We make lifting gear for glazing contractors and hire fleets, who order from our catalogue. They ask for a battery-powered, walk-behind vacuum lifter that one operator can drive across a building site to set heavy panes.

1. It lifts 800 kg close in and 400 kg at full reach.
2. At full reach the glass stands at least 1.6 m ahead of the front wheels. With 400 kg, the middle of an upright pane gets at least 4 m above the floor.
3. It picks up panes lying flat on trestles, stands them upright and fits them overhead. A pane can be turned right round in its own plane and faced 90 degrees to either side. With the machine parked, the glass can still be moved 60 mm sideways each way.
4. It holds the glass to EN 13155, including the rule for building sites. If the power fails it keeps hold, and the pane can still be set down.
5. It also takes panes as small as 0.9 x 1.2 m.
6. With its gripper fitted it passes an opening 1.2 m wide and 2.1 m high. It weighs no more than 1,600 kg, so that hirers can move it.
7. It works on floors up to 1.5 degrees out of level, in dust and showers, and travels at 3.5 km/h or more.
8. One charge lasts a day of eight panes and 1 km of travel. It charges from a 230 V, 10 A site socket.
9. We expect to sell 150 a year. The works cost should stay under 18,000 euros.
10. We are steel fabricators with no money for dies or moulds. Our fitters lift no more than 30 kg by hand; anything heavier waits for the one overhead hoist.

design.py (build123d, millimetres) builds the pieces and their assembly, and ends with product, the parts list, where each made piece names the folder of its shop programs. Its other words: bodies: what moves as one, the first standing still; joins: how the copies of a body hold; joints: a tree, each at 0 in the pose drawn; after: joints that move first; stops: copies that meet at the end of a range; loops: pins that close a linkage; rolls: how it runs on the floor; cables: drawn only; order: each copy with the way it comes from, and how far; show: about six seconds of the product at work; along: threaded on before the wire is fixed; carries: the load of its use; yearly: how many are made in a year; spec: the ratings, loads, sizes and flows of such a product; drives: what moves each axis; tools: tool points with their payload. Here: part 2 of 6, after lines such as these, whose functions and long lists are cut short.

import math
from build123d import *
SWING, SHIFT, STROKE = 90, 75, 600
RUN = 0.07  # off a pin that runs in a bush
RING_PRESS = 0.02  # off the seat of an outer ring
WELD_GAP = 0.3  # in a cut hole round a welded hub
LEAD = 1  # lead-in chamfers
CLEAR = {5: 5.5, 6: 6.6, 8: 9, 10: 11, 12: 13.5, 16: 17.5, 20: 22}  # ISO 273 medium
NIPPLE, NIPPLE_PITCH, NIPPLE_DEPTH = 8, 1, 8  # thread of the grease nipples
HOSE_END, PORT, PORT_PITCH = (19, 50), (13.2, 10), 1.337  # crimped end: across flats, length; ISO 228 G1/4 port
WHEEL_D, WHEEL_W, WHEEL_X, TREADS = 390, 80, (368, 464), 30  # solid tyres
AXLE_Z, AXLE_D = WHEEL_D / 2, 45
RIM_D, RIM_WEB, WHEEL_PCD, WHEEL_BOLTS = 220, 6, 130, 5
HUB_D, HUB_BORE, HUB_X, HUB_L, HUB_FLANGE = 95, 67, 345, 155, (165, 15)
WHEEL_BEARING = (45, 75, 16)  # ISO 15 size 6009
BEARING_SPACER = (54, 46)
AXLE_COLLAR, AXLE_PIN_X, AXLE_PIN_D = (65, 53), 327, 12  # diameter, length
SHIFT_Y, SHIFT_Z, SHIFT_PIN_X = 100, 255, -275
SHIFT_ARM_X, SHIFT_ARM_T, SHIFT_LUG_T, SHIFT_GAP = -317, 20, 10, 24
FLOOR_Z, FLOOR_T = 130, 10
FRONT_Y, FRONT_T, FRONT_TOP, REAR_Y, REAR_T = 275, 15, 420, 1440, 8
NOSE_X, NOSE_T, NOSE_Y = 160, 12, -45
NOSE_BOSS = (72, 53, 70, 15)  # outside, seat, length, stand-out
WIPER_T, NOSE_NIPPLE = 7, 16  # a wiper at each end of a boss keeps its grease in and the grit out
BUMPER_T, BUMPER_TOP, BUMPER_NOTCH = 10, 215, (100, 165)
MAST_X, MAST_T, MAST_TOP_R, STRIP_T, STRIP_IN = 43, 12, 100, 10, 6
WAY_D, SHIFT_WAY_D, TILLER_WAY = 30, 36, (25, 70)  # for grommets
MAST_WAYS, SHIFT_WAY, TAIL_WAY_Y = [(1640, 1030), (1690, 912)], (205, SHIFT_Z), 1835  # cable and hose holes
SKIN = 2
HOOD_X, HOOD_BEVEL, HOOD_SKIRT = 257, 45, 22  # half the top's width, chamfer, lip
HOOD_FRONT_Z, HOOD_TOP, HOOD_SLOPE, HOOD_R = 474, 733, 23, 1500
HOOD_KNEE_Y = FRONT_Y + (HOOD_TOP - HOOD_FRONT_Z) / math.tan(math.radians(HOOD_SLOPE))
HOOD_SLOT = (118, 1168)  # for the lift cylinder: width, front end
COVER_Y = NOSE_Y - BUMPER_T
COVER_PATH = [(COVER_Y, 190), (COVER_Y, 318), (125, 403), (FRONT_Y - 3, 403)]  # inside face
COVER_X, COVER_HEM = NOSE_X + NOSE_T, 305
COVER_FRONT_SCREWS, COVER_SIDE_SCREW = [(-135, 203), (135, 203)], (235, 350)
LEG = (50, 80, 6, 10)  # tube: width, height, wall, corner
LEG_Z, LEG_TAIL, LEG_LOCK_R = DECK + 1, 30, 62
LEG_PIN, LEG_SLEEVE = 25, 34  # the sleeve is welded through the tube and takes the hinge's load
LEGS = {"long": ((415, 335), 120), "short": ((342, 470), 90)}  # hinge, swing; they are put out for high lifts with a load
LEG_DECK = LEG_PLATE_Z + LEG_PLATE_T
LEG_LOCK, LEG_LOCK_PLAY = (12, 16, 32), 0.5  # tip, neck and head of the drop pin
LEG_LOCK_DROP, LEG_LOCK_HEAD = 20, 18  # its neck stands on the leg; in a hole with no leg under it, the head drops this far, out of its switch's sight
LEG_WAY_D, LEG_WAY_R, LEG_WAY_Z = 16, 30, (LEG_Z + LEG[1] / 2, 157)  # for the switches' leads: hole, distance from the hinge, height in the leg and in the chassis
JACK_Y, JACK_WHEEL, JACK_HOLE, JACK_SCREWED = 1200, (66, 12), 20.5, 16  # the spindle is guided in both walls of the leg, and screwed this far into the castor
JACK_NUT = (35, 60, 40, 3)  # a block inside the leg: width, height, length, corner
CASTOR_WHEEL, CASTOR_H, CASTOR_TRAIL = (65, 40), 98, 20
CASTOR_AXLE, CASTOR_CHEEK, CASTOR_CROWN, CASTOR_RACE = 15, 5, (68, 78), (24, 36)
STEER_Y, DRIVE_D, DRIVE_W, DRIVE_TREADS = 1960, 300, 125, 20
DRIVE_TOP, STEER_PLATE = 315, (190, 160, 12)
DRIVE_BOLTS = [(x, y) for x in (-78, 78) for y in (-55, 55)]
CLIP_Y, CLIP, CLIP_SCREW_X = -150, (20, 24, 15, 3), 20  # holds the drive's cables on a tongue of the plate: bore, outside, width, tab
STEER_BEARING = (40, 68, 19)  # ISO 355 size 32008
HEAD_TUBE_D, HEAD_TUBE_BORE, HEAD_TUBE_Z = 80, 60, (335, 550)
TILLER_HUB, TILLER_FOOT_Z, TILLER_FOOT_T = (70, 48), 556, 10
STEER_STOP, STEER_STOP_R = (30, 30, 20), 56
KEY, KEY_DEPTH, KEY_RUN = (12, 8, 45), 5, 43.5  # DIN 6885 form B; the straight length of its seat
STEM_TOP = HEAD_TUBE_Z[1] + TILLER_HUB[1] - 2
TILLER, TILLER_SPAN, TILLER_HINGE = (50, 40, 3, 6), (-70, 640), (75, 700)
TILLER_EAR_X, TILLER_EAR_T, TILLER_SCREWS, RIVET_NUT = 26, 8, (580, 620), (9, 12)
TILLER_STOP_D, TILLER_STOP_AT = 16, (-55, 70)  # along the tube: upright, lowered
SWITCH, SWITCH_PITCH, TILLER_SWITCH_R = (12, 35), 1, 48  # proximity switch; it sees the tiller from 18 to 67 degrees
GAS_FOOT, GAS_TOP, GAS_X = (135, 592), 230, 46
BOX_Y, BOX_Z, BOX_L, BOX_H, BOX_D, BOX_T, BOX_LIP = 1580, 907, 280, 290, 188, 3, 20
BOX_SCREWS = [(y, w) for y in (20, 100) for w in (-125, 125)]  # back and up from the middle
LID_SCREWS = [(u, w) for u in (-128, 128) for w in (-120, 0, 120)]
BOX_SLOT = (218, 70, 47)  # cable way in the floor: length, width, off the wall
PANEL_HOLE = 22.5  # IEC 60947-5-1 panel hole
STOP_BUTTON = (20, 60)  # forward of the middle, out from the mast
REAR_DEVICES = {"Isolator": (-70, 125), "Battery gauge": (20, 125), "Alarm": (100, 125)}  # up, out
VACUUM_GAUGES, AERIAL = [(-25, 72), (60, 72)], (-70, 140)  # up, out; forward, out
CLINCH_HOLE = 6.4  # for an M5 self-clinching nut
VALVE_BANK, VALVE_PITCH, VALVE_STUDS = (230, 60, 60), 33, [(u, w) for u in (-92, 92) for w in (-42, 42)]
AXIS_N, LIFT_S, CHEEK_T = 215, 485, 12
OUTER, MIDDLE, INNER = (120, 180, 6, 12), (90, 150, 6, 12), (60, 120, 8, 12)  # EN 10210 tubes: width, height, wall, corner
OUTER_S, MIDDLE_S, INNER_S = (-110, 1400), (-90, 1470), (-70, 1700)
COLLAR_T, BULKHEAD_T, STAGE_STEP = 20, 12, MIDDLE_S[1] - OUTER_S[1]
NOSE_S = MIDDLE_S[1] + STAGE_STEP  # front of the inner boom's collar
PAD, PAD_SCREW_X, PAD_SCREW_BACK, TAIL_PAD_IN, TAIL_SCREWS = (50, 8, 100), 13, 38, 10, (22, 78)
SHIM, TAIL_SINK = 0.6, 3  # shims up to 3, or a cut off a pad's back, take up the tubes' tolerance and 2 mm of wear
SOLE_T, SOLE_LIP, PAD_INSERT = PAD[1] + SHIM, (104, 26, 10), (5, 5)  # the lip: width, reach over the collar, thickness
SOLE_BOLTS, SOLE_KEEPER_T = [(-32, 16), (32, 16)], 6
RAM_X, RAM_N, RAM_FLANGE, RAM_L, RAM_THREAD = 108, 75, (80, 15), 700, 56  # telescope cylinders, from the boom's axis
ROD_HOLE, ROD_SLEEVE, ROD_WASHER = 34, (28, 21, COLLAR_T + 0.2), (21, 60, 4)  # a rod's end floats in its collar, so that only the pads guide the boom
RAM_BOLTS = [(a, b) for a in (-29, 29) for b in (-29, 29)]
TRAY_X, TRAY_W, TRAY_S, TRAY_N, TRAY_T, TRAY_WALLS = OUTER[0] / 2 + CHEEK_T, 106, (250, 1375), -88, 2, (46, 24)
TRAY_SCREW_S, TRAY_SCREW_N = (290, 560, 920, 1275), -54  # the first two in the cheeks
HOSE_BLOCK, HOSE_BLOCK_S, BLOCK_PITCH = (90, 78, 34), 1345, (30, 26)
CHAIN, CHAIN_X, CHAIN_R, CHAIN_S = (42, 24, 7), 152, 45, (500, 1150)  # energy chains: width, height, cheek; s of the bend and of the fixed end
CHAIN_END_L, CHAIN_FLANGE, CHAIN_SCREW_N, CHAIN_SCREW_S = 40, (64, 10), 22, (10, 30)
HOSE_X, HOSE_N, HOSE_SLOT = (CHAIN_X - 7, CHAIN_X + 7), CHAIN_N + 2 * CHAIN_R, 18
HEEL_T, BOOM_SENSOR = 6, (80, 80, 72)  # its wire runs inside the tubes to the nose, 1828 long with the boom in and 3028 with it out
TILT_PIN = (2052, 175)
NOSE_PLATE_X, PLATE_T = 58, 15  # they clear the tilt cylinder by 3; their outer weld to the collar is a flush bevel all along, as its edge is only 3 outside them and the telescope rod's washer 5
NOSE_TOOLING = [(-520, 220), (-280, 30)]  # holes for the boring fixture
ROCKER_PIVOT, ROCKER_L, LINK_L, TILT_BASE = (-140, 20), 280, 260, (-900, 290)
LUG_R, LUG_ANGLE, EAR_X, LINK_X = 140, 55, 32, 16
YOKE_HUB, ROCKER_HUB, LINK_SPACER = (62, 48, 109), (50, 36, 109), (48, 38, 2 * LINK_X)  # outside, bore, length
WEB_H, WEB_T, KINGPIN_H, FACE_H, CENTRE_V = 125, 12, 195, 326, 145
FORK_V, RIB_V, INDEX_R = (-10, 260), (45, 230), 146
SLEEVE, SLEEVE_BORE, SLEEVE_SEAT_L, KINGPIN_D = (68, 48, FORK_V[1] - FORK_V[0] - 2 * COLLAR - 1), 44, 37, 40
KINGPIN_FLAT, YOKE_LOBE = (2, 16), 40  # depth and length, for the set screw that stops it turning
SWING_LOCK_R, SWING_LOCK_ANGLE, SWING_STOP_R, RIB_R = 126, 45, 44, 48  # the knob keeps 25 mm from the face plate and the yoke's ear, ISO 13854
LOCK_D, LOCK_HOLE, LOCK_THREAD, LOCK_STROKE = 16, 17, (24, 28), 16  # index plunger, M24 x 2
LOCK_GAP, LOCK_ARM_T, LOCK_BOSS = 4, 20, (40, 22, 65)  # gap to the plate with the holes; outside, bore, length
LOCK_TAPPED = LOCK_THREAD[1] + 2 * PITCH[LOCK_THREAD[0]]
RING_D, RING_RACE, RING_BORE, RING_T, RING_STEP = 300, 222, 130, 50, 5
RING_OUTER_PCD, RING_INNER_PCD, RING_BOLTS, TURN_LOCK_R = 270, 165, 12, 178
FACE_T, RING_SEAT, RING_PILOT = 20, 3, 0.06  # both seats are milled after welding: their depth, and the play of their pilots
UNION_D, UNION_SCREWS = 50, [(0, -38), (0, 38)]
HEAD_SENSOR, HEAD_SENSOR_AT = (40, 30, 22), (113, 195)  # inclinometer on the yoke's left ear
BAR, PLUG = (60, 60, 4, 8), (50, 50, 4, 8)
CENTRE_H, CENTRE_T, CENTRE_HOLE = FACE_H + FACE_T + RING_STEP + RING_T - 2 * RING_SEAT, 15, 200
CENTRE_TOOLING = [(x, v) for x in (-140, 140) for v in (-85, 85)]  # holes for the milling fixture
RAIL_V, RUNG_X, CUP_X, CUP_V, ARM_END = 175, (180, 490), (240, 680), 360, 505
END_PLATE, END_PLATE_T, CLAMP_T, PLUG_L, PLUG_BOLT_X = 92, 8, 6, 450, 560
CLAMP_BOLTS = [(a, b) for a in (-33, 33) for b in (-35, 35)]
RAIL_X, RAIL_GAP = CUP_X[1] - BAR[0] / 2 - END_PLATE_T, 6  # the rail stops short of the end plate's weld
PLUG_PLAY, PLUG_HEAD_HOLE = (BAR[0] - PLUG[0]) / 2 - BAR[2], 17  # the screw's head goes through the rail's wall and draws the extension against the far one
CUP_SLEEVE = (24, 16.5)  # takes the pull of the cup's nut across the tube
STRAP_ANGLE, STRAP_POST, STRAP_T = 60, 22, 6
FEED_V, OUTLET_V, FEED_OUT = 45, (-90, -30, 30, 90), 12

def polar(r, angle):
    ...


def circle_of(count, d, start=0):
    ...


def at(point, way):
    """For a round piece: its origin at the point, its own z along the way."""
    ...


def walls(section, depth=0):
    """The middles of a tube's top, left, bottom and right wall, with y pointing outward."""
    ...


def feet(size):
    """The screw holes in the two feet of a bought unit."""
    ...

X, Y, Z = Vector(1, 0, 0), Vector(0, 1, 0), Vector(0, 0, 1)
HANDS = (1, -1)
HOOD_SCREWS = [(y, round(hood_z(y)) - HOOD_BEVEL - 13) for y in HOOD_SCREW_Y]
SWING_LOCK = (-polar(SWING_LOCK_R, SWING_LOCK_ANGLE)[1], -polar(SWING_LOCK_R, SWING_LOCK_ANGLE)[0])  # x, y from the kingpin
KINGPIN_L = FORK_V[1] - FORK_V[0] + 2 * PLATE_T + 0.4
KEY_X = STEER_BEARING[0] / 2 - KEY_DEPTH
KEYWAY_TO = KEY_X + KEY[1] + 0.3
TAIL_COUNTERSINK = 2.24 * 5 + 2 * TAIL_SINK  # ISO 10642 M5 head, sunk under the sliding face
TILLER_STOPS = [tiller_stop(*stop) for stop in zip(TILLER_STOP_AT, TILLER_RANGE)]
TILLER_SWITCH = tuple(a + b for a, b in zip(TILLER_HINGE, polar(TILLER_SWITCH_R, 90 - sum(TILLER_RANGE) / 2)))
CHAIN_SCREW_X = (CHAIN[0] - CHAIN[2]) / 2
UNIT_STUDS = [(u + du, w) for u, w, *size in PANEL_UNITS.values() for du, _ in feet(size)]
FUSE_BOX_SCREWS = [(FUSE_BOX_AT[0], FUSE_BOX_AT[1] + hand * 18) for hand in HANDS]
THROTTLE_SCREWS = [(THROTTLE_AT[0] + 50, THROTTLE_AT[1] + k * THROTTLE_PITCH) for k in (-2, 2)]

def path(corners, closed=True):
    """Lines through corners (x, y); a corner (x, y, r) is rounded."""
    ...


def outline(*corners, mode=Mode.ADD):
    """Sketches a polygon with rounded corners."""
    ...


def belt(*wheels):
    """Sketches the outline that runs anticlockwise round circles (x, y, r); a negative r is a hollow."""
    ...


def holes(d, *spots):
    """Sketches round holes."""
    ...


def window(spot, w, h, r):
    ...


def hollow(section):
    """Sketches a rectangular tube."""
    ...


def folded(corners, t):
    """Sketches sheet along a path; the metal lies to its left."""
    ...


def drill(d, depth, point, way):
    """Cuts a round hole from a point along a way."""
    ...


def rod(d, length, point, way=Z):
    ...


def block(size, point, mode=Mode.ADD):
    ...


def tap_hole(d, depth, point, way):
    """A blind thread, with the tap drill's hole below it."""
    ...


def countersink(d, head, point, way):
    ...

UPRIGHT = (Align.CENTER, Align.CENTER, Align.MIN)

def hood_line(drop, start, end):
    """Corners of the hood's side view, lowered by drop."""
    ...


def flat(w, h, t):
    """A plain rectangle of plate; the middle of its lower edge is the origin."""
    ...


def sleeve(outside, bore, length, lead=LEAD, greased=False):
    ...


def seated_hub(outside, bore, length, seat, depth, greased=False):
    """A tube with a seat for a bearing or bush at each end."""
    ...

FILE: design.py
def make_shift_arm():
    with BuildPart() as part:
        with BuildSketch():
            belt((0, AXLE_Z, 46), (SHIFT_Y, SHIFT_Z, 42))
            holes(AXLE_COLLAR[0] + WELD_GAP, (0, AXLE_Z))
        extrude(amount=SHIFT_ARM_T)
    return part.part


def make_shift_lug():
    root = SHIFT_ARM_X + SHIFT_ARM_T - SHIFT_PIN_X
    with BuildPart() as part:
        with BuildSketch():
            belt((root, -24, 0), (0, 0, 21), (root, 24, 0))
            holes(16.2, (0, 0))
        extrude(amount=SHIFT_LUG_T)
    return part.part


def make_wheel_hub():
    return seated_hub(HUB_D, HUB_BORE, HUB_L, WHEEL_BEARING[1] - RING_PRESS, WHEEL_BEARING[2])


def make_hub_flange():
    with BuildPart() as part:
        with BuildSketch():
            Circle(HUB_FLANGE[0] / 2)
            holes(HUB_D + WELD_GAP, (0, 0))
            holes(12, *circle_of(WHEEL_BOLTS, WHEEL_PCD))
        extrude(amount=HUB_FLANGE[1])
    return part.part


def make_bearing_spacer():
    return sleeve(*BEARING_SPACER, HUB_L - 2 * WHEEL_BEARING[2], 0.5)


# ================================================================ support legs
def leg(kind):
    """Its hinge is at z = 0, and x points to the chassis."""
    reach = JACK_Y - LEGS[kind][0][1]
    with BuildPart() as part:
        with BuildSketch(Plane.XY.offset(-LEG_TAIL)):
            hollow(LEG)
        extrude(amount=LEG_TAIL + reach + 35)
        for d, z in ((LEG_SLEEVE + 0.25, 0), (LEG_LOCK[0] + LEG_LOCK_PLAY, LEG_LOCK_R), (JACK_HOLE, reach)):
            drill(d, LEG[1], (0, LEG[1] / 2, z), -Y)
        drill(LEG_WAY_D, LEG[2], (LEG[0] / 2, 0, LEG_WAY_R), -X)
    return part.part


def make_long_leg():
    return leg("long")


def make_short_leg():
    return leg("short")


def make_leg_lock():
    """Stepped drop pin; its shoulder stands on the leg at z = 0."""
    (tip, neck, head), leg_top = [d / 2 for d in LEG_LOCK], LEG_Z + LEG[1]
    length, under = leg_top - FLOOR_Z + 6, LEG_DECK + LEG_LOCK_DROP - leg_top
    top = under + LEG_LOCK_HEAD
    with BuildPart() as part:
        with BuildSketch(Plane.XZ):
            outline((0, top), (0, -length), (tip - 2, -length), (tip, 4 - length), (tip, 0), (neck, 0), (neck, under), (head, under), (head, top - 2), (head - 2, top))
        revolve(axis=Axis.Z)
    return part.part


def make_jack_nut():
    """Its thread runs up along y; the leg's side walls stop it turning."""
    w, h, length, r = JACK_NUT
    with BuildPart() as part:
        with BuildSketch():
            RectangleRounded(w, h, r)
        extrude(amount=length / 2, both=True)
        drill(20, h, (0, h / 2, 0), -Y)
    return part.part


def make_jack_wheel():
    d, t = JACK_WHEEL
    with BuildPart() as part:
        with BuildSketch():
            Circle(d / 2)
            holes(20, *circle_of(6, d + 10))
            holes(20, (0, 0))
        extrude(amount=t)
    return part.part


# ================================================================ steering and tiller
def make_head_tube():
    return seated_hub(HEAD_TUBE_D, HEAD_TUBE_BORE, HEAD_TUBE_Z[1] - HEAD_TUBE_Z[0], STEER_BEARING[1] - RING_PRESS, STEER_BEARING[2])


def make_steering_stem():
    """The lower cone is pressed on; the upper one slides, so that the cap sets the bearings' play."""
    bore, _, width = STEER_BEARING
    tight, free, seat, top = bore / 2 + 0.01, bore / 2 - 0.01, HEAD_TUBE_Z[0] - DRIVE_TOP, STEM_TOP - DRIVE_TOP
    with BuildPart() as part:
        with BuildSketch(Plane.XZ):
            outline((0, 2), (25 - LEAD, 2), (25, 2 + LEAD), (25, seat), (tight, seat), (tight, seat + width + 1), (free, seat + width + 3), (free, top - LEAD), (free - LEAD, top), (0, top))
        revolve(axis=Axis.Z)
        tap_hole(12, 26, (0, 0, top), -Z)
        with BuildSketch(Plane.YZ.offset(KEY_X)):
            with Locations((0, top)):
                SlotCenterToCenter(2 * KEY_RUN, KEY[0], rotation=90)
        extrude(amount=KEY[1], mode=Mode.SUBTRACT)
    return part.part


def make_steering_plate():
    with BuildPart() as part:
        with BuildSketch():
            RectangleRounded(*STEER_PLATE[:2], 20)
            outline((-45, 0), (-15, CLIP_Y - 12, 10), (CLIP_SCREW_X + 15, CLIP_Y - 12, 10), (45, 0))
            holes(6, (CLIP_SCREW_X, CLIP_Y))
            holes(50 + WELD_GAP, (0, 0))
            holes(CLEAR[10], *DRIVE_BOLTS)
        extrude(amount=STEER_PLATE[2])
    return part.part


def make_tiller_hub():
    """Its nose bears on the cone of the upper bearing."""
    (d, length), b = TILLER_HUB, STEER_BEARING[0] / 2 + 0.04
    with BuildPart() as part:
        with BuildSketch(Plane.XZ):
            outline((b + LEAD, 0), (25, 0), (25, 2), (d / 2, 4), (d / 2, length - LEAD), (d / 2 - LEAD, length), (b + LEAD, length), (b, length - LEAD), (b, LEAD))
        revolve(axis=Axis.Z)
        block((KEYWAY_TO, KEY[0], length), (KEYWAY_TO / 2, 0, 0), Mode.SUBTRACT)
    return part.part


def make_tiller_foot():
    """Its shoulders meet the steering stop."""
    reach, shoulder = STEER_STOP_R + STEER_STOP[1], STEER_STOP[0] / 2
    with BuildPart() as part:
        with BuildSketch():
            outline((-reach, shoulder), (reach, shoulder), (reach, 45, 15), (44, 160, 10), (-44, 160, 10), (-reach, 45, 15))
            Circle(STEER_STOP_R - 6)
            holes(TILLER_HUB[0] + WELD_GAP, (0, 0))
        extrude(amount=TILLER_FOOT_T)
    return part.part


def make_steering_stop():
    return flat(*STEER_STOP)


def make_tiller_ear():
    root = TILLER_FOOT_Z + TILLER_FOOT_T
    with BuildPart() as part:
        with BuildSketch():
            belt((45, root, 0), (152, root, 0), (*TILLER_STOPS[1], 18), (*TILLER_SWITCH, 16), (*TILLER_HINGE, 24))
            holes(TILLER_STOP_D + WELD_GAP, *TILLER_STOPS)
            holes(16.2, TILLER_HINGE)
            holes(8, GAS_FOOT)
            holes(SWITCH[0], TILLER_SWITCH)
        extrude(amount=TILLER_EAR_T)
    return part.part


def make_tiller_stop():
    with BuildPart() as part:
        Cylinder(TILLER_STOP_D / 2, 2 * (TILLER_EAR_X + TILLER_EAR_T - 2))
    return part.part


def make_tiller_tube():
    w, h, wall, _ = TILLER
    with BuildPart() as part:
        with BuildSketch(Plane.XY.offset(TILLER_SPAN[0])):
            hollow(TILLER)
        extrude(amount=TILLER_SPAN[1] - TILLER_SPAN[0])
        drill(16.25, w, (w / 2, 0, 0), -X)
        drill(8.2, w, (w / 2, 0, GAS_TOP), -X)
        for z in TILLER_SCREWS:
            drill(RIVET_NUT[0], wall, (0, h / 2, z), -Y)
        drill(TILLER_WAY[0], wall, (0, -h / 2, TILLER_WAY[1]), Y)  # the head's cable comes out here
    return part.part


# ================================================================ hood, nose cover and boxes
def make_hood_top():
    w, y = HOOD_SLOT
    with BuildPart() as part:
        with BuildSketch(Plane.YZ):
            folded(hood_line(0, FRONT_Y + 0.8, REAR_Y), SKIN)
        extrude(amount=HOOD_X, both=True)
        with BuildSketch():
            outline((-w / 2, y, 40), (w / 2, y, 40), (w / 2, REAR_Y + 10), (-w / 2, REAR_Y + 10))
        extrude(amount=HOOD_TOP + 10, mode=Mode.SUBTRACT)
    return part.part


def hood_bevel(hand):
    """The chamfer of the hood: a strip rolled about a line that falls outward at 45 degrees."""
    fall, root2 = Vector(hand, 0, -1).normalized(), math.sqrt(2)
    square = Plane((hand * HOOD_X, 0, HOOD_TOP), x_dir=Y, z_dir=fall * -hand)
    tangent = HOOD_R * math.tan(math.radians(HOOD_SLOPE) / 2) - 6
    rise = math.tan(math.radians(HOOD_SLOPE)) / root2
    radius = round(tangent / math.tan(math.atan(rise) / 2), -1)
    up = math.copysign(1, square.y_dir.Z)
    line = square * path([(0, -up * HOOD_KNEE_Y * rise), (HOOD_KNEE_Y, 0, radius), (REAR_Y + 50, 0)], closed=False)
    between = Solid.make_box(HOOD_BEVEL - 0.1, REAR_Y - FRONT_Y - 0.8, 1000, Plane((min(hand * HOOD_X, hand * (HOOD_X + HOOD_BEVEL)) + 0.05, FRONT_Y + 0.8, 0)))
    faces = [(Face.extrude(edge.translate(fall * -400), fall * 800) & between).faces()[0] for edge in line.edges()]
    skin = Shell(faces)
    with BuildPart() as part:
        add(Solid.thicken(skin, math.copysign(SKIN, skin.faces()[0].normal_at().Z)))
    return part.part


def make_right_hood_bevel():
    return hood_bevel(1)


def make_left_hood_bevel():
    return hood_bevel(-1)


def make_hood_skirt():
    with BuildPart() as part:
        with BuildSketch():
            outline(*hood_line(HOOD_BEVEL, FRONT_Y, REAR_Y), *hood_line(HOOD_BEVEL + HOOD_SKIRT, FRONT_Y, REAR_Y)[::-1])
            holes(CLEAR[5], *HOOD_SCREWS)
        extrude(amount=SKIN)
    return part.part


def make_hood_face():
    x, shoulder = HOOD_X + HOOD_BEVEL + SKIN, HOOD_FRONT_Z - HOOD_BEVEL
    half = [(x, shoulder - HOOD_SKIRT), (x, shoulder + 1), (HOOD_X + 0.5, HOOD_FRONT_Z + SKIN + 0.5)]
    with BuildPart() as part:
        with BuildSketch():
            outline(*half, *[(-x, z) for x, z in reversed(half)])
        extrude(amount=SKIN)
    return part.part


def make_nose_cover():
    low, knee, crest, end = COVER_PATH
    with BuildPart() as part:
        with BuildSketch(Plane.YZ):
            folded([low, (*knee, 3), (*crest, 3), end], SKIN)
        extrude(amount=COVER_X, both=True)
        for x, z in COVER_FRONT_SCREWS:
            drill(CLEAR[6], SKIN, (x, COVER_Y, z), -Y)
    return part.part


def make_cover_side():
    low, knee, crest, end = COVER_PATH
    with BuildPart() as part:
        with BuildSketch():
            outline((low[0], BUMPER_TOP + 1), (NOSE_Y, BUMPER_TOP + 1), (NOSE_Y + 5, 240), (45, COVER_HEM, 20), (end[0], COVER_HEM), end, (*crest, 3), (*knee, 3))
            holes(CLEAR[6], COVER_SIDE_SCREW)
        extrude(amount=SKIN)
    return part.part


def box_wall(hand):
    """Front, mast side and back of a box in one piece, with lips for the lid."""
    u, r = BOX_L / 2, 2 * BOX_T + 1
    with BuildPart() as part:
        with BuildSketch(Plane.XZ):
            folded([(BOX_LIP - u, BOX_D), (-u, BOX_D, r), (-u, 0, r), (u, 0, r), (u, BOX_D, r), (u - BOX_LIP, BOX_D)], BOX_T)
        extrude(amount=BOX_H / 2, both=True)
        for y, w in BOX_SCREWS:
            drill(CLEAR[8], BOX_T, (hand * y, w, 0), Z)
        for y, z in MAST_WAYS[: 1 if hand > 0 else 2]:
            drill(WAY_D, BOX_T, (hand * (y - BOX_Y), z - BOX_Z, 0), Z)
        for spot in LID_SCREWS:
            drill(CLINCH_HOLE, BOX_T, (*spot, BOX_D), -Z)
        for spot in VALVE_STUDS if hand > 0 else UNIT_STUDS:
            drill(6, BOX_T, (*spot, 0), Z)  # clinch studs
        for spot in THROTTLE_SCREWS if hand > 0 else [*REAR_DEVICES.values(), *VACUUM_GAUGES]:
            drill(CLINCH_HOLE if hand > 0 else PANEL_HOLE, BOX_T, (hand * u, *spot), X * -hand)
        for spot in FUSE_BOX_SCREWS if hand < 0 else ():
            drill(CLEAR[5], BOX_T, (u, *spot), -X)
    return part.part


def make_right_box_wall():
    return box_wall(1)


def make_left_box_wall():
    return box_wall(-1)


def box_end(slot=False, button=False):
    with BuildPart() as part:
        with BuildSketch():
            outline(*[(u * BOX_L / 2, z, 2 * BOX_T + 1) for u, z in ((-1, 0), (1, 0), (1, BOX_D), (-1, BOX_D))])
            if slot:
                window((0, BOX_SLOT[2]), *BOX_SLOT[:2], 15)
            if button:
                holes(PANEL_HOLE, STOP_BUTTON, AERIAL)
        extrude(amount=BOX_T)
    return part.part


def make_box_floor():
    return box_end(slot=True)


def make_right_box_top():
    return box_end()


def make_left_box_top():
    return box_end(button=True)


def make_box_lid():
    with BuildPart() as part:
        with BuildSketch():
            RectangleRounded(BOX_L - 4, BOX_H + 4, 4)
            holes(CLEAR[5], *LID_SCREWS)
        extrude(amount=SKIN)
    return part.part


# ================================================================ boom
def boom_tube(section, span, mouth, tail):
    """Its z is s."""
    with BuildPart() as part:
        with BuildSketch(Plane.XY.offset(span[0])):
            hollow(section)
        extrude(amount=span[1] - span[0])
        for wall in walls(section):
            inward = -wall.position.normalized()
            for x in (-PAD_SCREW_X, PAD_SCREW_X) if mouth and inward != Y else ():
                drill(CLEAR[5], section[2], (wall * Pos(x, 0, span[1] - PAD_SCREW_BACK)).position, inward)
            for z in TAIL_SCREWS if tail else ():
                drill(5, section[2], (wall * Pos(0, 0, span[0] + TAIL_PAD_IN + z)).position, inward)
    return part.part


def make_outer_boom():
    return boom_tube(OUTER, OUTER_S, mouth=True, tail=False)


def make_middle_boom():
    return boom_tube(MIDDLE, MIDDLE_S, mouth=True, tail=True)


def make_inner_boom():
    return boom_tube(INNER, INNER_S, mouth=False, tail=True)


def make_boom_cheek():
    top = AXIS_N + 55
    with BuildPart() as part:
        with BuildSketch():
            belt((0, 0, 72), (250, -425, -400), (LIFT_S, 0, 52), (600, 100, -45), (640, 190, 40), (540, top - 30, 30), (-65, top - 30, 30))
            holes(50, (0, 0))
            holes(40, (LIFT_S, 0))
            holes(6, *[(s, AXIS_N + TRAY_SCREW_N) for s in TRAY_SCREW_S[:2]])
        extrude(amount=CHEEK_T)
    return part.part


def make_cheek_web():
    with BuildPart() as part:
        with BuildSketch():
            Rectangle(OUTER[0], 50)
        extrude(amount=10)
    return part.part


def make_heel_plate():
    with BuildPart() as part:
        with BuildSketch():
            RectangleRounded(OUTER[0] - OUTER[2], OUTER[1] - OUTER[2], OUTER[3] - OUTER[2] / 2)
            holes(16, (0, 0), (0, -60))  # the sensor's wire and a drain
            holes(6, *feet(BOOM_SENSOR))
        extrude(amount=HEEL_T)
    return part.part


def make_lifting_eye():
    with BuildPart() as part:
        with BuildSketch():
            belt((-75, 0, 0), (75, 0, 0), (0, 50, 36))
            holes(36, (0, 50))
        extrude(amount=PLATE_T)
    return part.part


def collar(section, half, high, ram=0, rod_end=0, chain_rests=False, chain_ends=False):
    """Sits round a tube. An ear on the side ram carries a cylinder, one on the side rod_end takes a rod.

    The energy chains slide over the rests of one collar and end on the ears of another, whose slots take the hoses from the side.
    """
    corners, tip = [], TRAY_X + TRAY_W
    for hand in HANDS:
        low, rest = [(half, -high, 14)], HOSE_N - CHAIN[1] / 2
        upper = [(half, high, 14)]
        if hand in (ram, rod_end):
            upper = [(half, RAM_N - 44, 6), (RAM_X + 44, RAM_N - 44, 12), (RAM_X + 44, RAM_N + 44, 12), (half, RAM_N + 44)]
        if chain_rests:
            low += [(half, rest - 30, 6), (tip, rest - 16, 8), (tip, rest, 3), (half, rest, 6)]
        if chain_ends:
            ear, slot, root = CHAIN_SCREW_N + 16, HOSE_SLOT / 2, HOSE_X[0] - HOSE_SLOT / 2
            low += [(half, HOSE_N - ear, 6), (tip, HOSE_N - ear, 12), (tip, HOSE_N - slot, 3), (root, HOSE_N - slot, 8), (root, HOSE_N + slot, 8), (tip, HOSE_N + slot, 3), (tip, HOSE_N + ear, 12)]
            upper = [(RAM_X + 34, RAM_N + 38, 20), (half, RAM_N + 38, 14)] if hand == rod_end else [(half, HOSE_N + ear, 6), (half, high, 14)]
        corners += [(hand * x, *more) for x, *more in (low + upper)[::hand]]
    with BuildPart() as part:
        with BuildSketch():
            outline(*corners)
            window((0, 0), section[0] + WELD_GAP, section[1] + WELD_GAP, section[3])
            if ram:
                holes(45.5, (ram * RAM_X, RAM_N))
                holes(CLEAR[10], *[(ram * RAM_X + a, RAM_N + b) for a, b in RAM_BOLTS])
                holes(8, *[(x, section[2] - section[1] / 2 - y) for x, y in SOLE_BOLTS])
            if rod_end:
                holes(ROD_HOLE, (rod_end * RAM_X, RAM_N))
            if chain_ends:
                holes(CLEAR[6], *[(hand * CHAIN_X, HOSE_N + row * CHAIN_SCREW_N) for hand in HANDS for row in HANDS])
        extrude(amount=COLLAR_T)
    return part.part


def make_outer_collar():
    return collar(OUTER, 74, 114, ram=-1)


def make_middle_collar():
    return collar(MIDDLE, 62, 99, ram=1, rod_end=-1, chain_rests=True)


def make_inner_collar():
    return collar(INNER, 76, 84, rod_end=1, chain_ends=True)


def make_tail_pad():
    w, t, length = PAD
    with BuildPart() as part:
        with BuildSketch():
            Rectangle(w, t, align=(Align.CENTER, Align.MIN))
        extrude(amount=length)
        for z in TAIL_SCREWS:
            drill(CLEAR[5], t, (0, t, z), -Y)
            countersink(CLEAR[5], TAIL_COUNTERSINK, (0, t, z), -Y)
    return part.part


def make_pad_shim():
    """Has the holes of both kinds of pad; y runs along the tube."""
    with BuildPart() as part:
        with BuildSketch():
            Rectangle(PAD[0], PAD[2], align=(Align.CENTER, Align.MIN))
            holes(CLEAR[6], *[(0, z) for z in TAIL_SCREWS], *[(hand * PAD_SCREW_X, PAD[2] - PAD_SCREW_BACK) for hand in HANDS])
        extrude(amount=SHIM)
    return part.part


def make_mouth_pad():
    """Its back is at y = 0, its front end at z = 0."""
    w, t, length = PAD
    with BuildPart() as part:
        with BuildSketch():
            Rectangle(w, t, align=(Align.CENTER, Align.MAX))
        extrude(amount=-length)
        for hand in HANDS:
            drill(PAD_INSERT[0] + 1, t, (hand * PAD_SCREW_X, 0, -PAD_SCREW_BACK), -Y)
    return part.part


def make_sole_pad():
    """The pad that carries the next tube; its lip lies between the collar and a keeper, so no metal is under the sliding face."""
    (w, _, length), (lip_w, reach, lip_t) = PAD, SOLE_LIP
    with BuildPart() as part:
        with BuildSketch(Plane.XZ):
            half = [(w / 2 + 2, -length, 4), (w / 2 + 2, 0, 6), (lip_w / 2, 0), (lip_w / 2, lip_t)]
            outline(*half, *[(-x, *rest) for x, *rest in reversed(half)])
        extrude(amount=SOLE_T)
        Box(lip_w, reach, lip_t, align=(Align.CENTER, Align.MIN, Align.MIN))
        for spot in SOLE_BOLTS:
            drill(CLEAR[8], lip_t, (*spot, 0), Z)
    return part.part


def make_sole_keeper():
    """Holds the sole pad in as the tube runs out."""
    lip_w, reach, _ = SOLE_LIP
    with BuildPart() as part:
        with BuildSketch():
            outline((-lip_w / 2, -4, 3), (lip_w / 2, -4, 3), (lip_w / 2, reach, 3), (-lip_w / 2, reach, 3))
            holes(CLEAR[8], *SOLE_BOLTS)
        extrude(amount=SOLE_KEEPER_T)
    return part.part


def make_tray_pad():
    with BuildPart() as part:
        with BuildSketch():
            RectangleRounded(70, 30, 5)
            holes(6, (0, 0))
        extrude(amount=CHEEK_T)
    return part.part


def tray(hand):
    """Drawn round the boom's axis; its z is s."""
    inner, outer, r = TRAY_X, TRAY_X + TRAY_W, 2 * TRAY_T + 1
    line = [(inner, TRAY_N + TRAY_WALLS[0]), (inner, TRAY_N, r), (outer, TRAY_N, r), (outer, TRAY_N + TRAY_WALLS[1])]
    with BuildPart() as part:
        with BuildSketch(Plane.XY.offset(TRAY_S[0])):
            folded([(hand * x, *rest) for x, *rest in line[::hand]], TRAY_T)
        extrude(amount=TRAY_S[1] - TRAY_S[0])
        for s in TRAY_SCREW_S:
            drill(CLEAR[6], TRAY_T, (hand * inner, TRAY_SCREW_N, s), X * hand)
        for x in (-25, 25):
            drill(CLEAR[6], TRAY_T, (hand * (inner + TRAY_W / 2 + x), TRAY_N, HOSE_BLOCK_S), Y)
        for s in CHAIN_SCREW_S:
            drill(CLEAR[5], TRAY_T, (hand * (CHAIN_X - CHAIN_SCREW_X), TRAY_N, CHAIN_S[1] + s), Y)
    return part.part


def make_right_tray():
    return tray(1)


def make_left_tray():
    return tray(-1)


# ================================================================ nose and tilt linkage
def make_nose_plate():
    """Drawn from the tilt pin; its horn reaches back over the collars to the tilt cylinder's pin."""
    root = NOSE_S - TILT_PIN[0]
    with BuildPart() as part:
        with BuildSketch():
            belt((root, -38, 0), (0, 0, 52), (-190, 330, -240), (-520, 220, 95), (*TILT_BASE, 42), (root - 25, 150, -25))
            holes(40, (0, 0))
            holes(30, ROCKER_PIVOT, TILT_BASE)
            holes(CLEAR[6], *NOSE_TOOLING)
        extrude(amount=PLATE_T)
    return part.part


def make_nose_bulkhead():
    with BuildPart() as part:
        with BuildSketch():
            Rectangle(2 * NOSE_PLATE_X, INNER[1] + 16)
            holes(6, (0, 0))
            holes(24, (0, -32))  # the sensor's wire is fished through here
        extrude(amount=BULKHEAD_T)
    return part.part


def make_rocker():
    with BuildPart() as part:
        with BuildSketch():
            belt((0, 0, 35), (0, ROCKER_L, 29))
            holes(ROCKER_HUB[0] + WELD_GAP, (0, 0))
            holes(30, (0, ROCKER_L))
        extrude(amount=PLATE_T)
    return part.part


def make_tilt_link():
    with BuildPart() as part:
        with BuildSketch():
            belt((0, 0, 31), (422, LINK_L / 2, -400), (0, LINK_L, 31), (-422, LINK_L / 2, -400))
            holes(ROCKER_HUB[1], (0, 0), (0, LINK_L))
        extrude(amount=PLATE_T)
    return part.part


# ================================================================ wrist
def make_yoke_ear():
    front, (low, high) = WEB_H + WEB_T + STRIP_IN, FORK_V
    with BuildPart() as part:
        with BuildSketch():
            belt((0, 0, 41), (100, low, 0), (front, low, 0), (front, high, 0), (112, high, 0))
            holes(YOKE_HUB[0] + WELD_GAP, (0, 0))
            holes(30, polar(LUG_R, LUG_ANGLE))
            holes(6, *[(HEAD_SENSOR_AT[0], HEAD_SENSOR_AT[1] + v) for v, _ in feet(HEAD_SENSOR)])
        extrude(amount=PLATE_T)
    return part.part


def make_yoke_web():
    with BuildPart() as part:
        with BuildSketch():
            outline((-EAR_X, FORK_V[0]), (EAR_X, FORK_V[0]), (EAR_X, FORK_V[1]), (-EAR_X, FORK_V[1]))
        extrude(amount=WEB_T)
    return part.part


def make_index_plate():
    """The yoke's lower jaw, drawn from the kingpin, with a hole for the swing lock every 30 degrees."""
    lock = math.degrees(math.atan2(SWING_LOCK[1], SWING_LOCK[0]))
    with BuildPart() as part:
        with BuildSketch():
            Circle(INDEX_R)
            half = [(EAR_X + PLATE_T + 8, KINGPIN_H - 105, 5), (EAR_X + PLATE_T + 18, KINGPIN_H - 78), (INDEX_R, KINGPIN_H - 78), (INDEX_R, INDEX_R)]
            outline(*half, *[(-x, *rest) for x, *rest in reversed(half)], mode=Mode.SUBTRACT)
            holes(40, (0, 0))
            holes(LOCK_HOLE, *[polar(SWING_LOCK_R, lock + a) for a in range(-SWING, SWING + 1, 30)])
        extrude(amount=PLATE_T)
    return part.part


def make_yoke_top():
    """The upper jaw; the swing's stop meets its shoulders."""
    rear, shoulder = KINGPIN_H - WEB_H, PLATE_T / 2
    with BuildPart() as part:
        with BuildSketch():
            outline((-62, shoulder), (62, shoulder), (62, 40, 20), (50, rear, 5), (-50, rear, 5), (-62, 40, 20))
            Circle(YOKE_LOBE)
            holes(40, (0, 0))
        extrude(amount=PLATE_T)
        drill(8, YOKE_LOBE, (YOKE_LOBE, 0, PLATE_T / 2), -X)
    return part.part


def make_kingpin():
    deep, long = KINGPIN_FLAT
    with BuildPart() as part:
        Cylinder((KINGPIN_D - RUN) / 2, KINGPIN_L)
        for hand in HANDS:
            tap_hole(12, 26, (0, 0, hand * KINGPIN_L / 2), Z * -hand)
        block((2 * deep, KINGPIN_D, long), (KINGPIN_D / 2, 0, KINGPIN_L / 2 - long), Mode.SUBTRACT)
    return part.part


def make_swing_rib():
    front = KINGPIN_H - FACE_H
    with BuildPart() as part:
        with BuildSketch():
            outline((RIB_R, front), (RIB_R, RIB_R, RIB_R), (-RIB_R, RIB_R, RIB_R), (-RIB_R, front))
            holes(SLEEVE[0] + WELD_GAP, (0, 0))
        extrude(amount=PLATE_T)
    return part.part


def make_swing_stop():
    return flat(FACE_H - KINGPIN_H - SWING_STOP_R, FORK_V[1] - RIB_V[1], PLATE_T)


def make_lock_arm():
    """Carries the swing's plunger just over the index plate; it is cranked to clear the yoke's ear."""
    r, eye, (x, y) = RIB_R, LOCK_BOSS[0] / 2 + 14, SWING_LOCK
    with BuildPart() as part:
        with BuildSketch():
            outline((r, -30, 40), (r, RIB_R, RIB_R - 1), (-r, RIB_R, RIB_R - 1), (-r, y + eye, 10), (x - eye, y + eye, eye - 1), (x - eye, y - eye, eye - 1), (-45, y - eye, 40))
            holes(SLEEVE[0] + WELD_GAP, (0, 0))
            holes(LOCK_BOSS[0] + WELD_GAP, SWING_LOCK)
        extrude(amount=LOCK_ARM_T)
    return part.part


def make_lock_boss():
    """Guides a plunger up to the plate with the holes. The plunger's hexagon sits on its mouth at z = 0, in the open."""
    (r, b), length, t = [d / 2 for d in LOCK_BOSS[:2]], LOCK_BOSS[2], LOCK_THREAD[0] / 2
    with BuildPart() as part:
        with BuildSketch(Plane.XZ):
            outline((t, 0), (r - LEAD, 0), (r, LEAD), (r, length - LEAD), (r - LEAD, length), (b, length), (b, LOCK_TAPPED), (t, LOCK_TAPPED))
        revolve(axis=Axis.Z)
    return part.part


FACE_SEAT = (RING_BORE - RING_PILOT, RING_RACE + 4)

CENTRE_SEAT = (CENTRE_HOLE, RING_D + RING_PILOT)


def ring_seat(inside, outside, top):
    with BuildSketch(Plane.XY.offset(top)) as seat:
        Circle(outside / 2)
        holes(inside, (0, 0))
    extrude(seat.sketch, -RING_SEAT, mode=Mode.SUBTRACT)


def make_face_plate():
    """The bore of the slewing ring goes over the pilot in the middle of its seat."""
    with BuildPart() as part:
        with BuildSketch():
            belt((-65, -72, 40), (65, -72, 40), (65, 72, 40), (0, TURN_LOCK_R, 36), (-65, 72, 40))
            holes(UNION_D + 1, (0, 0))
            holes(12, *circle_of(RING_BOLTS, RING_INNER_PCD, 15))
            holes(6, *UNION_SCREWS)
            holes(LOCK_BOSS[0] + WELD_GAP, (0, TURN_LOCK_R))
        extrude(amount=FACE_T)
        ring_seat(*FACE_SEAT, FACE_T)
    return part.part


# ================================================================ cup frame
def make_centre_plate():
    """Its front is at z = 0; the outer ring sits in the seat in its back."""
    with BuildPart() as part:
        with BuildSketch():
            RectangleRounded(2 * RUNG_X[0] + 40, 2 * RAIL_V + 44, 10)
            holes(CENTRE_HOLE, (0, 0))
            holes(CLEAR[12], *circle_of(RING_BOLTS, RING_OUTER_PCD))
            holes(LOCK_HOLE, *circle_of(8, 2 * TURN_LOCK_R))
            holes(CLEAR[6], *CENTRE_TOOLING)
        extrude(amount=CENTRE_T)
        ring_seat(*CENTRE_SEAT, CENTRE_T)
    return part.part


def frame_tube(start, end, bores=(), ports=(), section=BAR):
    """A length of the frame's tube; y faces the pane. bores: (d, z, way) right through; ports: (d, x, y, z) in one wall."""
    with BuildPart() as part:
        with BuildSketch(Plane.XY.offset(start)):
            hollow(section)
        extrude(amount=end - start)
        for d, z, way in bores:
            drill(d, section[0], Z * z - way * section[0] / 2, way)
        for d, x, y, z in ports:
            drill(d, section[2], (x, y, z), X * -math.copysign(1, x))
    return part.part


def make_rail():
    ports = [(d, way * BAR[0] / 2, 0, hand * PLUG_BOLT_X) for hand in HANDS for d, way in ((PLUG_HEAD_HOLE, 1), (CLEAR[10], -1))]
    return frame_tube(RAIL_GAP - RAIL_X, RAIL_X - RAIL_GAP, ports=ports)


def make_rung():
    return frame_tube(BAR[0] / 2 - RAIL_V, RAIL_V - BAR[0] / 2)


def make_manifold_rung():
    """Welded shut between the rails, it shares out one vacuum circuit."""
    ports = [(10, BAR[0] / 2, 0, v) for v in OUTLET_V] + [(10, -BAR[0] / 2, FEED_OUT, row * FEED_V) for row in HANDS]  # M10 x 1 for push-in fittings
    return frame_tube(BAR[0] / 2 - RAIL_V, RAIL_V - BAR[0] / 2, ports=ports)


def make_cup_arm():
    return frame_tube(RAIL_V + BAR[0] / 2, ARM_END, [(CUP_SLEEVE[0] + 0.25, CUP_V, Y)])


def make_end_bar():
    return frame_tube(-ARM_END, ARM_END, [(CUP_SLEEVE[0] + 0.25, row * CUP_V, Y) for row in HANDS])


def make_rail_extension():
    """Slides in the rail and is bolted through one of three holes."""
    return frame_tube(RAIL_X - PLUG_L, RAIL_X, [(CLEAR[10], PLUG_BOLT_X - k * 120, X) for k in range(3)], section=PLUG)


def bar_clamp(t, d):
    with BuildPart() as part:
        with BuildSketch():
            RectangleRounded(END_PLATE, END_PLATE + 2, 8)
            holes(d, *CLAMP_BOLTS)
        extrude(amount=t)
    return part.part


def make_end_plate():
    return bar_clamp(END_PLATE_T, 8)


def make_clamp_plate():
    return bar_clamp(CLAMP_T, CLEAR[8])


def make_union_strap():
    """Turns the rotor of the rotary union with the frame."""
    r = RING_OUTER_PCD / 2
    with BuildPart() as part:
        with BuildSketch():
            SlotCenterToCenter(2 * r, 28)
            belt((-80, 0, 14), (0, 0, 30), (80, 0, 14), (0, 0.01, 30))
            holes(CLEAR[12], (-r, 0), (r, 0))
            holes(CLEAR[6], (-12, 0), (12, 0))
        extrude(amount=STRAP_T)
    return part.part


# ================================================================ standard parts
def socket(af, depth, top):
    with Locations((0, 0, top - depth)):
        add(Solid.extrude(Face(path(circle_of(6, af / math.cos(math.pi / 6)))), Z * depth), mode=Mode.SUBTRACT)


def hexagon(af, height, point=(0, 0, 0), way=Z):
    with Locations(at(point, way)):
        add(Solid.extrude(Face(path(circle_of(6, af / math.cos(math.pi / 6)))), Z * height))


def cap_screw(d, length):  # ISO 4762
    head, key = {5: (8.5, 4), 6: (10, 5), 8: (13, 6), 10: (16, 8), 12: (18, 10)}[d]
    with BuildPart() as part:
        with BuildSketch(Plane.XZ):
            outline((0, d), (0, -length), (d / 2 - 0.6, -length), (d / 2, 0.6 - length), (d / 2, 0), (head / 2, 0), (head / 2, 0.9 * d), (head / 2 - 0.09 * d, d))
        revolve(axis=Axis.Z)
        socket(key, 0.55 * d, d)
    return part.part


def button_screw(d, length):  # ISO 7380
    head, high, key = {5: (9.5, 2.75, 3), 6: (10.5, 3.3, 4)}[d]
    with BuildPart() as part:
        with BuildSketch(Plane.XZ):
            outline((0, high), (0, -length), (d / 2 - 0.6, -length), (d / 2, 0.6 - length), (d / 2, 0), (head / 2, 0), (head / 2, 0.15 * high), (0.45 * head, 0.4 * high), (0.62 * key, high))
        revolve(axis=Axis.Z)
        socket(key, 0.6 * high, high)
    return part.part


def sunk_screw(d, length):  # ISO 10642
    with BuildPart() as part:
        with BuildSketch(Plane.XZ):
            outline((0, 0), (0, -length), (0.4 * d, -length), (d / 2, 0.1 * d - length), (d / 2, -0.62 * d), (1.12 * d, 0))
        revolve(axis=Axis.Z)
        socket({5: 3, 8: 5, 12: 8}[d], 0.44 * d, 0)
    return part.part


def set_screw(d, length):  # ISO 4026
    with BuildPart() as part:
        rod(d, length, (0, 0, -length))
        chamfer(part.edges().sort_by(Axis.Z)[0], d / 8)
        socket(d / 2, d / 2, 0)
    return part.part


def hex_bolt(d, length):  # ISO 4017
    with BuildPart() as part:
        hexagon(*{8: (13, 5.3), 10: (16, 6.4), 12: (18, 7.5)}[d])
        rod(d, length, (0, 0, -length))
    return part.part


def nut(d):  # the thin nuts of the switches and the panel parts
    with BuildPart() as part:
        hexagon(*{12: (18, 6), 22: (27, 5)}[d])
        Hole(d / 2)
    return part.part


def ring(bore, outside, height):
    with BuildPart() as part:
        Cylinder(outside / 2, height, align=UPRIGHT)
        Hole(bore / 2)
    return part.part


def dowel(d, length):  # ISO 2338
    with BuildPart() as part:
        Cylinder(d / 2, length, align=UPRIGHT)
        chamfer(part.edges().filter_by(GeomType.CIRCLE), d / 10)
    return part.part


def studding(d, length):
    with BuildPart() as part:
        rod(d, length, (0, 0, -length))
    return part.part


def lock_nut(d):  # ISO 7040
    af, height, top = {6: (10, 5.2, 7), 8: (13, 6.8, 9.2), 10: (16, 8.4, 11.4), 16: (24, 14.8, 19.6), 20: (30, 18, 24)}[d]
    with BuildPart() as part:
        hexagon(af, height)
        rod(0.92 * af, top, (0, 0, 0))
        Hole(d / 2)
    return part.part


def stud(d, length):  # self-clinching, flush with the far face of the sheet
    with BuildPart() as part:
        rod(d, length, (0, 0, 0))
        chamfer(part.edges().sort_by(Axis.Z)[-1], 0.6)
    return part.part


def make_clinch_nut():  # M5; its shank goes into the sheet below z = 0
    with BuildPart() as part:
        rod(8.7, 2, (0, 0, 0))
        rod(CLINCH_HOLE, 0.9, (0, 0, 0), -Z)
        Hole(2.5)
    return part.part


def make_rivet_nut():  # M6, flush head at z = 0
    with BuildPart() as part:
        rod(*RIVET_NUT, (0, 0, 0), -Z)
        Hole(3)
    return part.part


def make_grease_nipple():  # DIN 71412 A
    with BuildPart() as part:
        hexagon(9, 3)
        with BuildSketch(Plane.XZ):
            outline((0, 10), (0, -5.5), (NIPPLE / 2, -5.5), (NIPPLE / 2, 3), (2.2, 5), (3.25, 7.5), (2, 10))
        revolve(axis=Axis.Z)
    return part.part


def make_wiper():
    r, s = AXLE_D / 2, NOSE_BOSS[1] / 2
    with BuildPart() as part:
        with BuildSketch(Plane.XZ):
            outline((r + 1, 0), (s, 0), (s, WIPER_T), (r + 2.5, WIPER_T), (r + 2, 4), (r + 1, WIPER_T), (r - 0.2, WIPER_T))
        revolve(axis=Axis.Z)
    return part.part


def make_cable_clip():
    """Its tab lies on z = 0; the cables run along y."""
    bore, outside, width, tab = CLIP
    with BuildPart() as part:
        rod(outside, width, (0, -width / 2, outside / 2), Y)
        block((CLIP_SCREW_X + 8, width, tab), ((CLIP_SCREW_X + 8) / 2, 0, 0))
        drill(bore, width, (0, -width / 2, outside / 2), Y)
        drill(CLEAR[6], tab, (CLIP_SCREW_X, 0, 0), Z)
    return part.part


def make_stem_key():
    with BuildPart() as part:
        block((KEY[1], KEY[0], KEY[2]), (KEY_X + KEY[1] / 2, 0, 0))
    return part.part


def insert(d, length):  # brass, set hot
    with BuildPart() as part:
        rod(d + 1, length, (0, 0, -length))
        Hole(d / 2)
    return part.part


def grommet(d, wall):
    """Its flange lies on z = 0."""
    with BuildPart() as part:
        rod(d + 5, 2, (0, 0, 0))
        rod(d, wall + 1, (0, 0, 0), -Z)
        Hole(d / 2 - 2)
    return part.part


def edge_trim(w, h, r, wall):
    """Lines a window; its flange lies on z = 0."""
    with BuildPart() as part:
        with BuildSketch():
            hollow((w + 8, h + 8, 6, r + 4))
        extrude(amount=2)
        with BuildSketch():
            hollow((w, h, 2, r))
        extrude(amount=-wall - 1)
    return part.part


def bearing_ring(size, inner, race):
    """One ring of a bearing; race is the line between the two, as (off the pitch circle, share of the width)."""
    bore, outside, width = size
    pitch, face = (bore + outside) / 4 + (-0.03 if inner else 0.03), (bore if inner else outside) / 2
    with BuildPart() as part:
        with BuildSketch(Plane.XZ):
            outline((face, width), (face, 0), *[(pitch + r, share * width) for r, share in race])
        revolve(axis=Axis.Z)
    return part.part


BALL_RACE, TAPER_RACE = [(0, 0), (0, 0.3), (3, 0.5), (0, 0.7), (0, 1)], [(2.5, 0), (-2.5, 1)]


# ================================================================ bought units: wheels and drive
def make_tyre():
    r, w, rim = WHEEL_D / 2, WHEEL_W / 2, RIM_D / 2
    half = [(rim, w - 9), (rim + 30, w, 60), (r - 7, w, 12), (r, 17), (r - 7, 16), (r - 7, 11), (r, 10)]
    with BuildPart() as part:
        with BuildSketch(Plane.XZ):
            outline(*half, *[(x, -z, *rest) for x, z, *rest in reversed(half)])
        revolve(axis=Axis.Z)
        grooves = []
        for k in range(TREADS):
            step = Rot(0, 0, 360 * k / TREADS)
            grooves += [step * Rot(0, 0, hand * 90 / TREADS) * Pos(r - 16, -7, hand * 33 - 19) * Solid.make_box(20, 14, 38) for hand in HANDS]
            grooves.append(step * Rot(35 * (-1) ** k, 0, 0) * Pos(r - 6, -4.5, -16) * Solid.make_box(10, 9, 32))
        add(grooves, mode=Mode.SUBTRACT)
    return part.part


def make_rim():
    r, w, t = RIM_D / 2, WHEEL_W / 2 - 9, RIM_WEB / 2
    half = [(HUB_D / 2 + 0.25, t), (r - 5, t, 12), (r - 4, w), (r, w)]
    with BuildPart() as part:
        with BuildSketch(Plane.XZ):
            outline(*half, *[(x, -z, *rest) for x, z, *rest in reversed(half)])
        revolve(axis=Axis.Z)
        with PolarLocations(WHEEL_PCD / 2, WHEEL_BOLTS):
            Hole(CLEAR[12] / 2)
    return part.part


def make_drive_housing():
    """Fork, gear case, motor and brake; its origin is the wheel's centre."""
    top, gap = DRIVE_TOP - DRIVE_D / 2, DRIVE_W / 2 + 3
    with BuildPart() as part:
        block((*STEER_PLATE[:2], 12), (0, 0, top - 12))
        with BuildSketch(Plane.YZ.offset(gap), Plane.YZ.offset(-gap - 26)):
            belt((0, 0, 70), (75, top - 12, 0), (-75, top - 12, 0))
        extrude(amount=26)
        rod(60, 2 * gap, (-gap, 0, 0), X)
        rod(190, 24, (-gap - 14, 0, 0), -X)  # gear case
        rod(150, 95, (-gap - 38, 0, 0), -X)  # motor
        block((50, 60, 26), (-gap - 80, 0, 70))  # terminal box
        rod(105, 48, (gap + 26, 0, 0), X)  # brake
        for x, y in DRIVE_BOLTS:
            drill(10, 22, (x, y, top), -Z)
    return part.part


def make_drive_wheel():
    """Its tyre has a diamond tread."""
    r, w = DRIVE_D / 2, DRIVE_W / 2
    half = [(30.1, w), (95, w), (100, w - 10), (112, w - 10), (116, w), (r, w, 14)]
    with BuildPart() as part:
        with BuildSketch(Plane.XZ):
            outline(*half, *[(x, -z, *rest) for x, z, *rest in reversed(half)])
        revolve(axis=Axis.Z)
        for hand in HANDS:
            add([Rot(0, 0, 360 * k / DRIVE_TREADS) * Rot(30 * hand, 0, 0) * Pos(r - 7, -2.5, -80) * Solid.make_box(10, 5, 160) for k in range(DRIVE_TREADS)], mode=Mode.SUBTRACT)
    return part.part


def castor_race(play, mode):
    """The swivel bearing in the castor's crown."""
    (low, high), (neck, race) = CASTOR_CROWN, [d / 2 + play for d in CASTOR_RACE]
    with BuildSketch(Plane.XZ) as section:
        outline((0, low), (neck, low), (race, (low + high) / 2), (neck, high), (neck, high + LEAD), (0, high + LEAD))
    revolve(section.sketch, Axis.Z, mode=mode)


def make_castor_head():
    """The castor stands on z = 0; its head is thread-locked on the spindle."""
    under = CASTOR_CROWN[1] + LEAD
    with BuildPart() as part:
        hexagon(30, CASTOR_H - under, (0, 0, under))
        castor_race(0, Mode.ADD)
        drill(20, JACK_SCREWED + LEAD, (0, 0, CASTOR_H), -Z)
    return part.part


def make_castor_fork():
    (d, w), (low, high) = CASTOR_WHEEL, CASTOR_CROWN
    inside = w / 2 + 0.1
    outside = inside + CASTOR_CHEEK
    with BuildPart() as part:
        with BuildSketch(Plane.XY.offset(low)):
            RectangleRounded(2 * outside, 2 * outside, 8)
        extrude(amount=high - low)
        with BuildSketch(Plane.YZ.offset(inside), Plane.YZ.offset(-outside)):
            belt((CASTOR_TRAIL, d / 2, 14), (16, low, 0), (-16, low, 0))
        extrude(amount=CASTOR_CHEEK)
        rod(CASTOR_AXLE, 2 * outside + 4, (-outside - 2, CASTOR_TRAIL, d / 2), X)
        castor_race(0.05, Mode.SUBTRACT)
    return part.part


def make_castor_wheel():
    d, w = CASTOR_WHEEL
    with BuildPart() as part:
        Cylinder(d / 2, w)
        fillet(part.edges().filter_by(GeomType.CIRCLE), 3)
        Hole(CASTOR_AXLE / 2 + 0.04)
    return part.part


def make_tiller_head():
    """Its z runs up the tiller from the hinge."""
    with BuildPart() as part:
        for z, w, h in ((560, 66, 56), (700, 90, 84), (790, 90, 76)):
            with BuildSketch(Plane.XY.offset(z)):
                RectangleRounded(w, h, 12)
        loft(ruled=True)
        block((TILLER[0] + 0.6, TILLER[1] + 0.6, TILLER_SPAN[1] - 550), (0, 0, 550), Mode.SUBTRACT)
        for z in TILLER_SCREWS:
            drill(CLEAR[6], 30, (0, TILLER[1] / 2, z), Y)
            drill(12, 30, (0, TILLER[1] / 2 + 7, z), Y)
    return part.part


def make_tiller_grip():
    """One of the two loops, on the +x side."""
    with BuildPart() as part:
        with BuildSketch(Plane.XZ.offset(-14)):
            outline((45, 702), (150, 670, 40), (195, 730, 45), (175, 790, 35), (45, 790))
            outline((45, 728), (140, 702, 15), (165, 734, 20), (155, 762, 12), (45, 762), mode=Mode.SUBTRACT)
            outline((45, 702), (75, 694), (62, 790), (45, 790))
        extrude(amount=28)
        fillet([e for e in part.edges() if abs(abs(e.center().Y) - 14) < 0.01 and e.bounding_box().max.X > 80], 9)
    return part.part


def make_thumb_wheel():
    """Butterfly throttle; both wings on their shaft."""
    with BuildPart() as part:
        with BuildSketch(Plane.YZ.offset(46), Plane.YZ.offset(-72)):
            belt((-30, 800, 9), (0, 806, 16), (30, 800, 9), (0, 808, 16))
        extrude(amount=26)
        block((92, 30, 22), (0, 0, 790))
    return part.part


def make_belly_button():
    with BuildPart() as part:
        block((84, 60, 26), (0, 6, 812))
        fillet(part.edges().group_by(Axis.Z)[-1] + part.edges().filter_by(Axis.Z), 14)
    return part.part


# ================================================================ bought units: cylinders; z runs along the rod, pins lie along x
def cylinder_tube(bore, outside, rod_d, start, end, room):
    """A barrel from start to end; the piston runs in the room (from, to)."""
    rod(outside, end - start, (0, 0, start))
    drill(bore, room[1] - room[0], (0, 0, room[0]), Z)
    drill(rod_d + 0.1, end - room[1] + 30, (0, 0, room[1]), Z)


def piston_rod(bore, rod_d, piston, start, end):
    rod(bore - 0.1, piston, (0, 0, start))
    rod(rod_d, end - start, (0, 0, start))


def eye(pin_d, outside, width, z=0, x=0):
    rod(outside, width, (x - width / 2, 0, z), X)
    drill(pin_d, width, (x - width / 2, 0, z), X)


def hose_end(point, way):
    """Adaptor, swivel nut and crimped ferrule."""
    af, length = HOSE_END
    hexagon(af, 7, point, way)
    rod(PORT[0], 12, point, way)
    hexagon(af, 12, Vector(point) + way * 10, way)
    rod(17, length - 22, Vector(point) + way * 22, way)


PISTON, GLAND = 40, 45
LIFT_STROKE, LIFT_SPARE = 600, 10  # oil stays under the piston with the boom right down, so that its pressure still weighs the load
LIFT_VALVE = (-68, 190)  # y and z of the valve block on the barrel
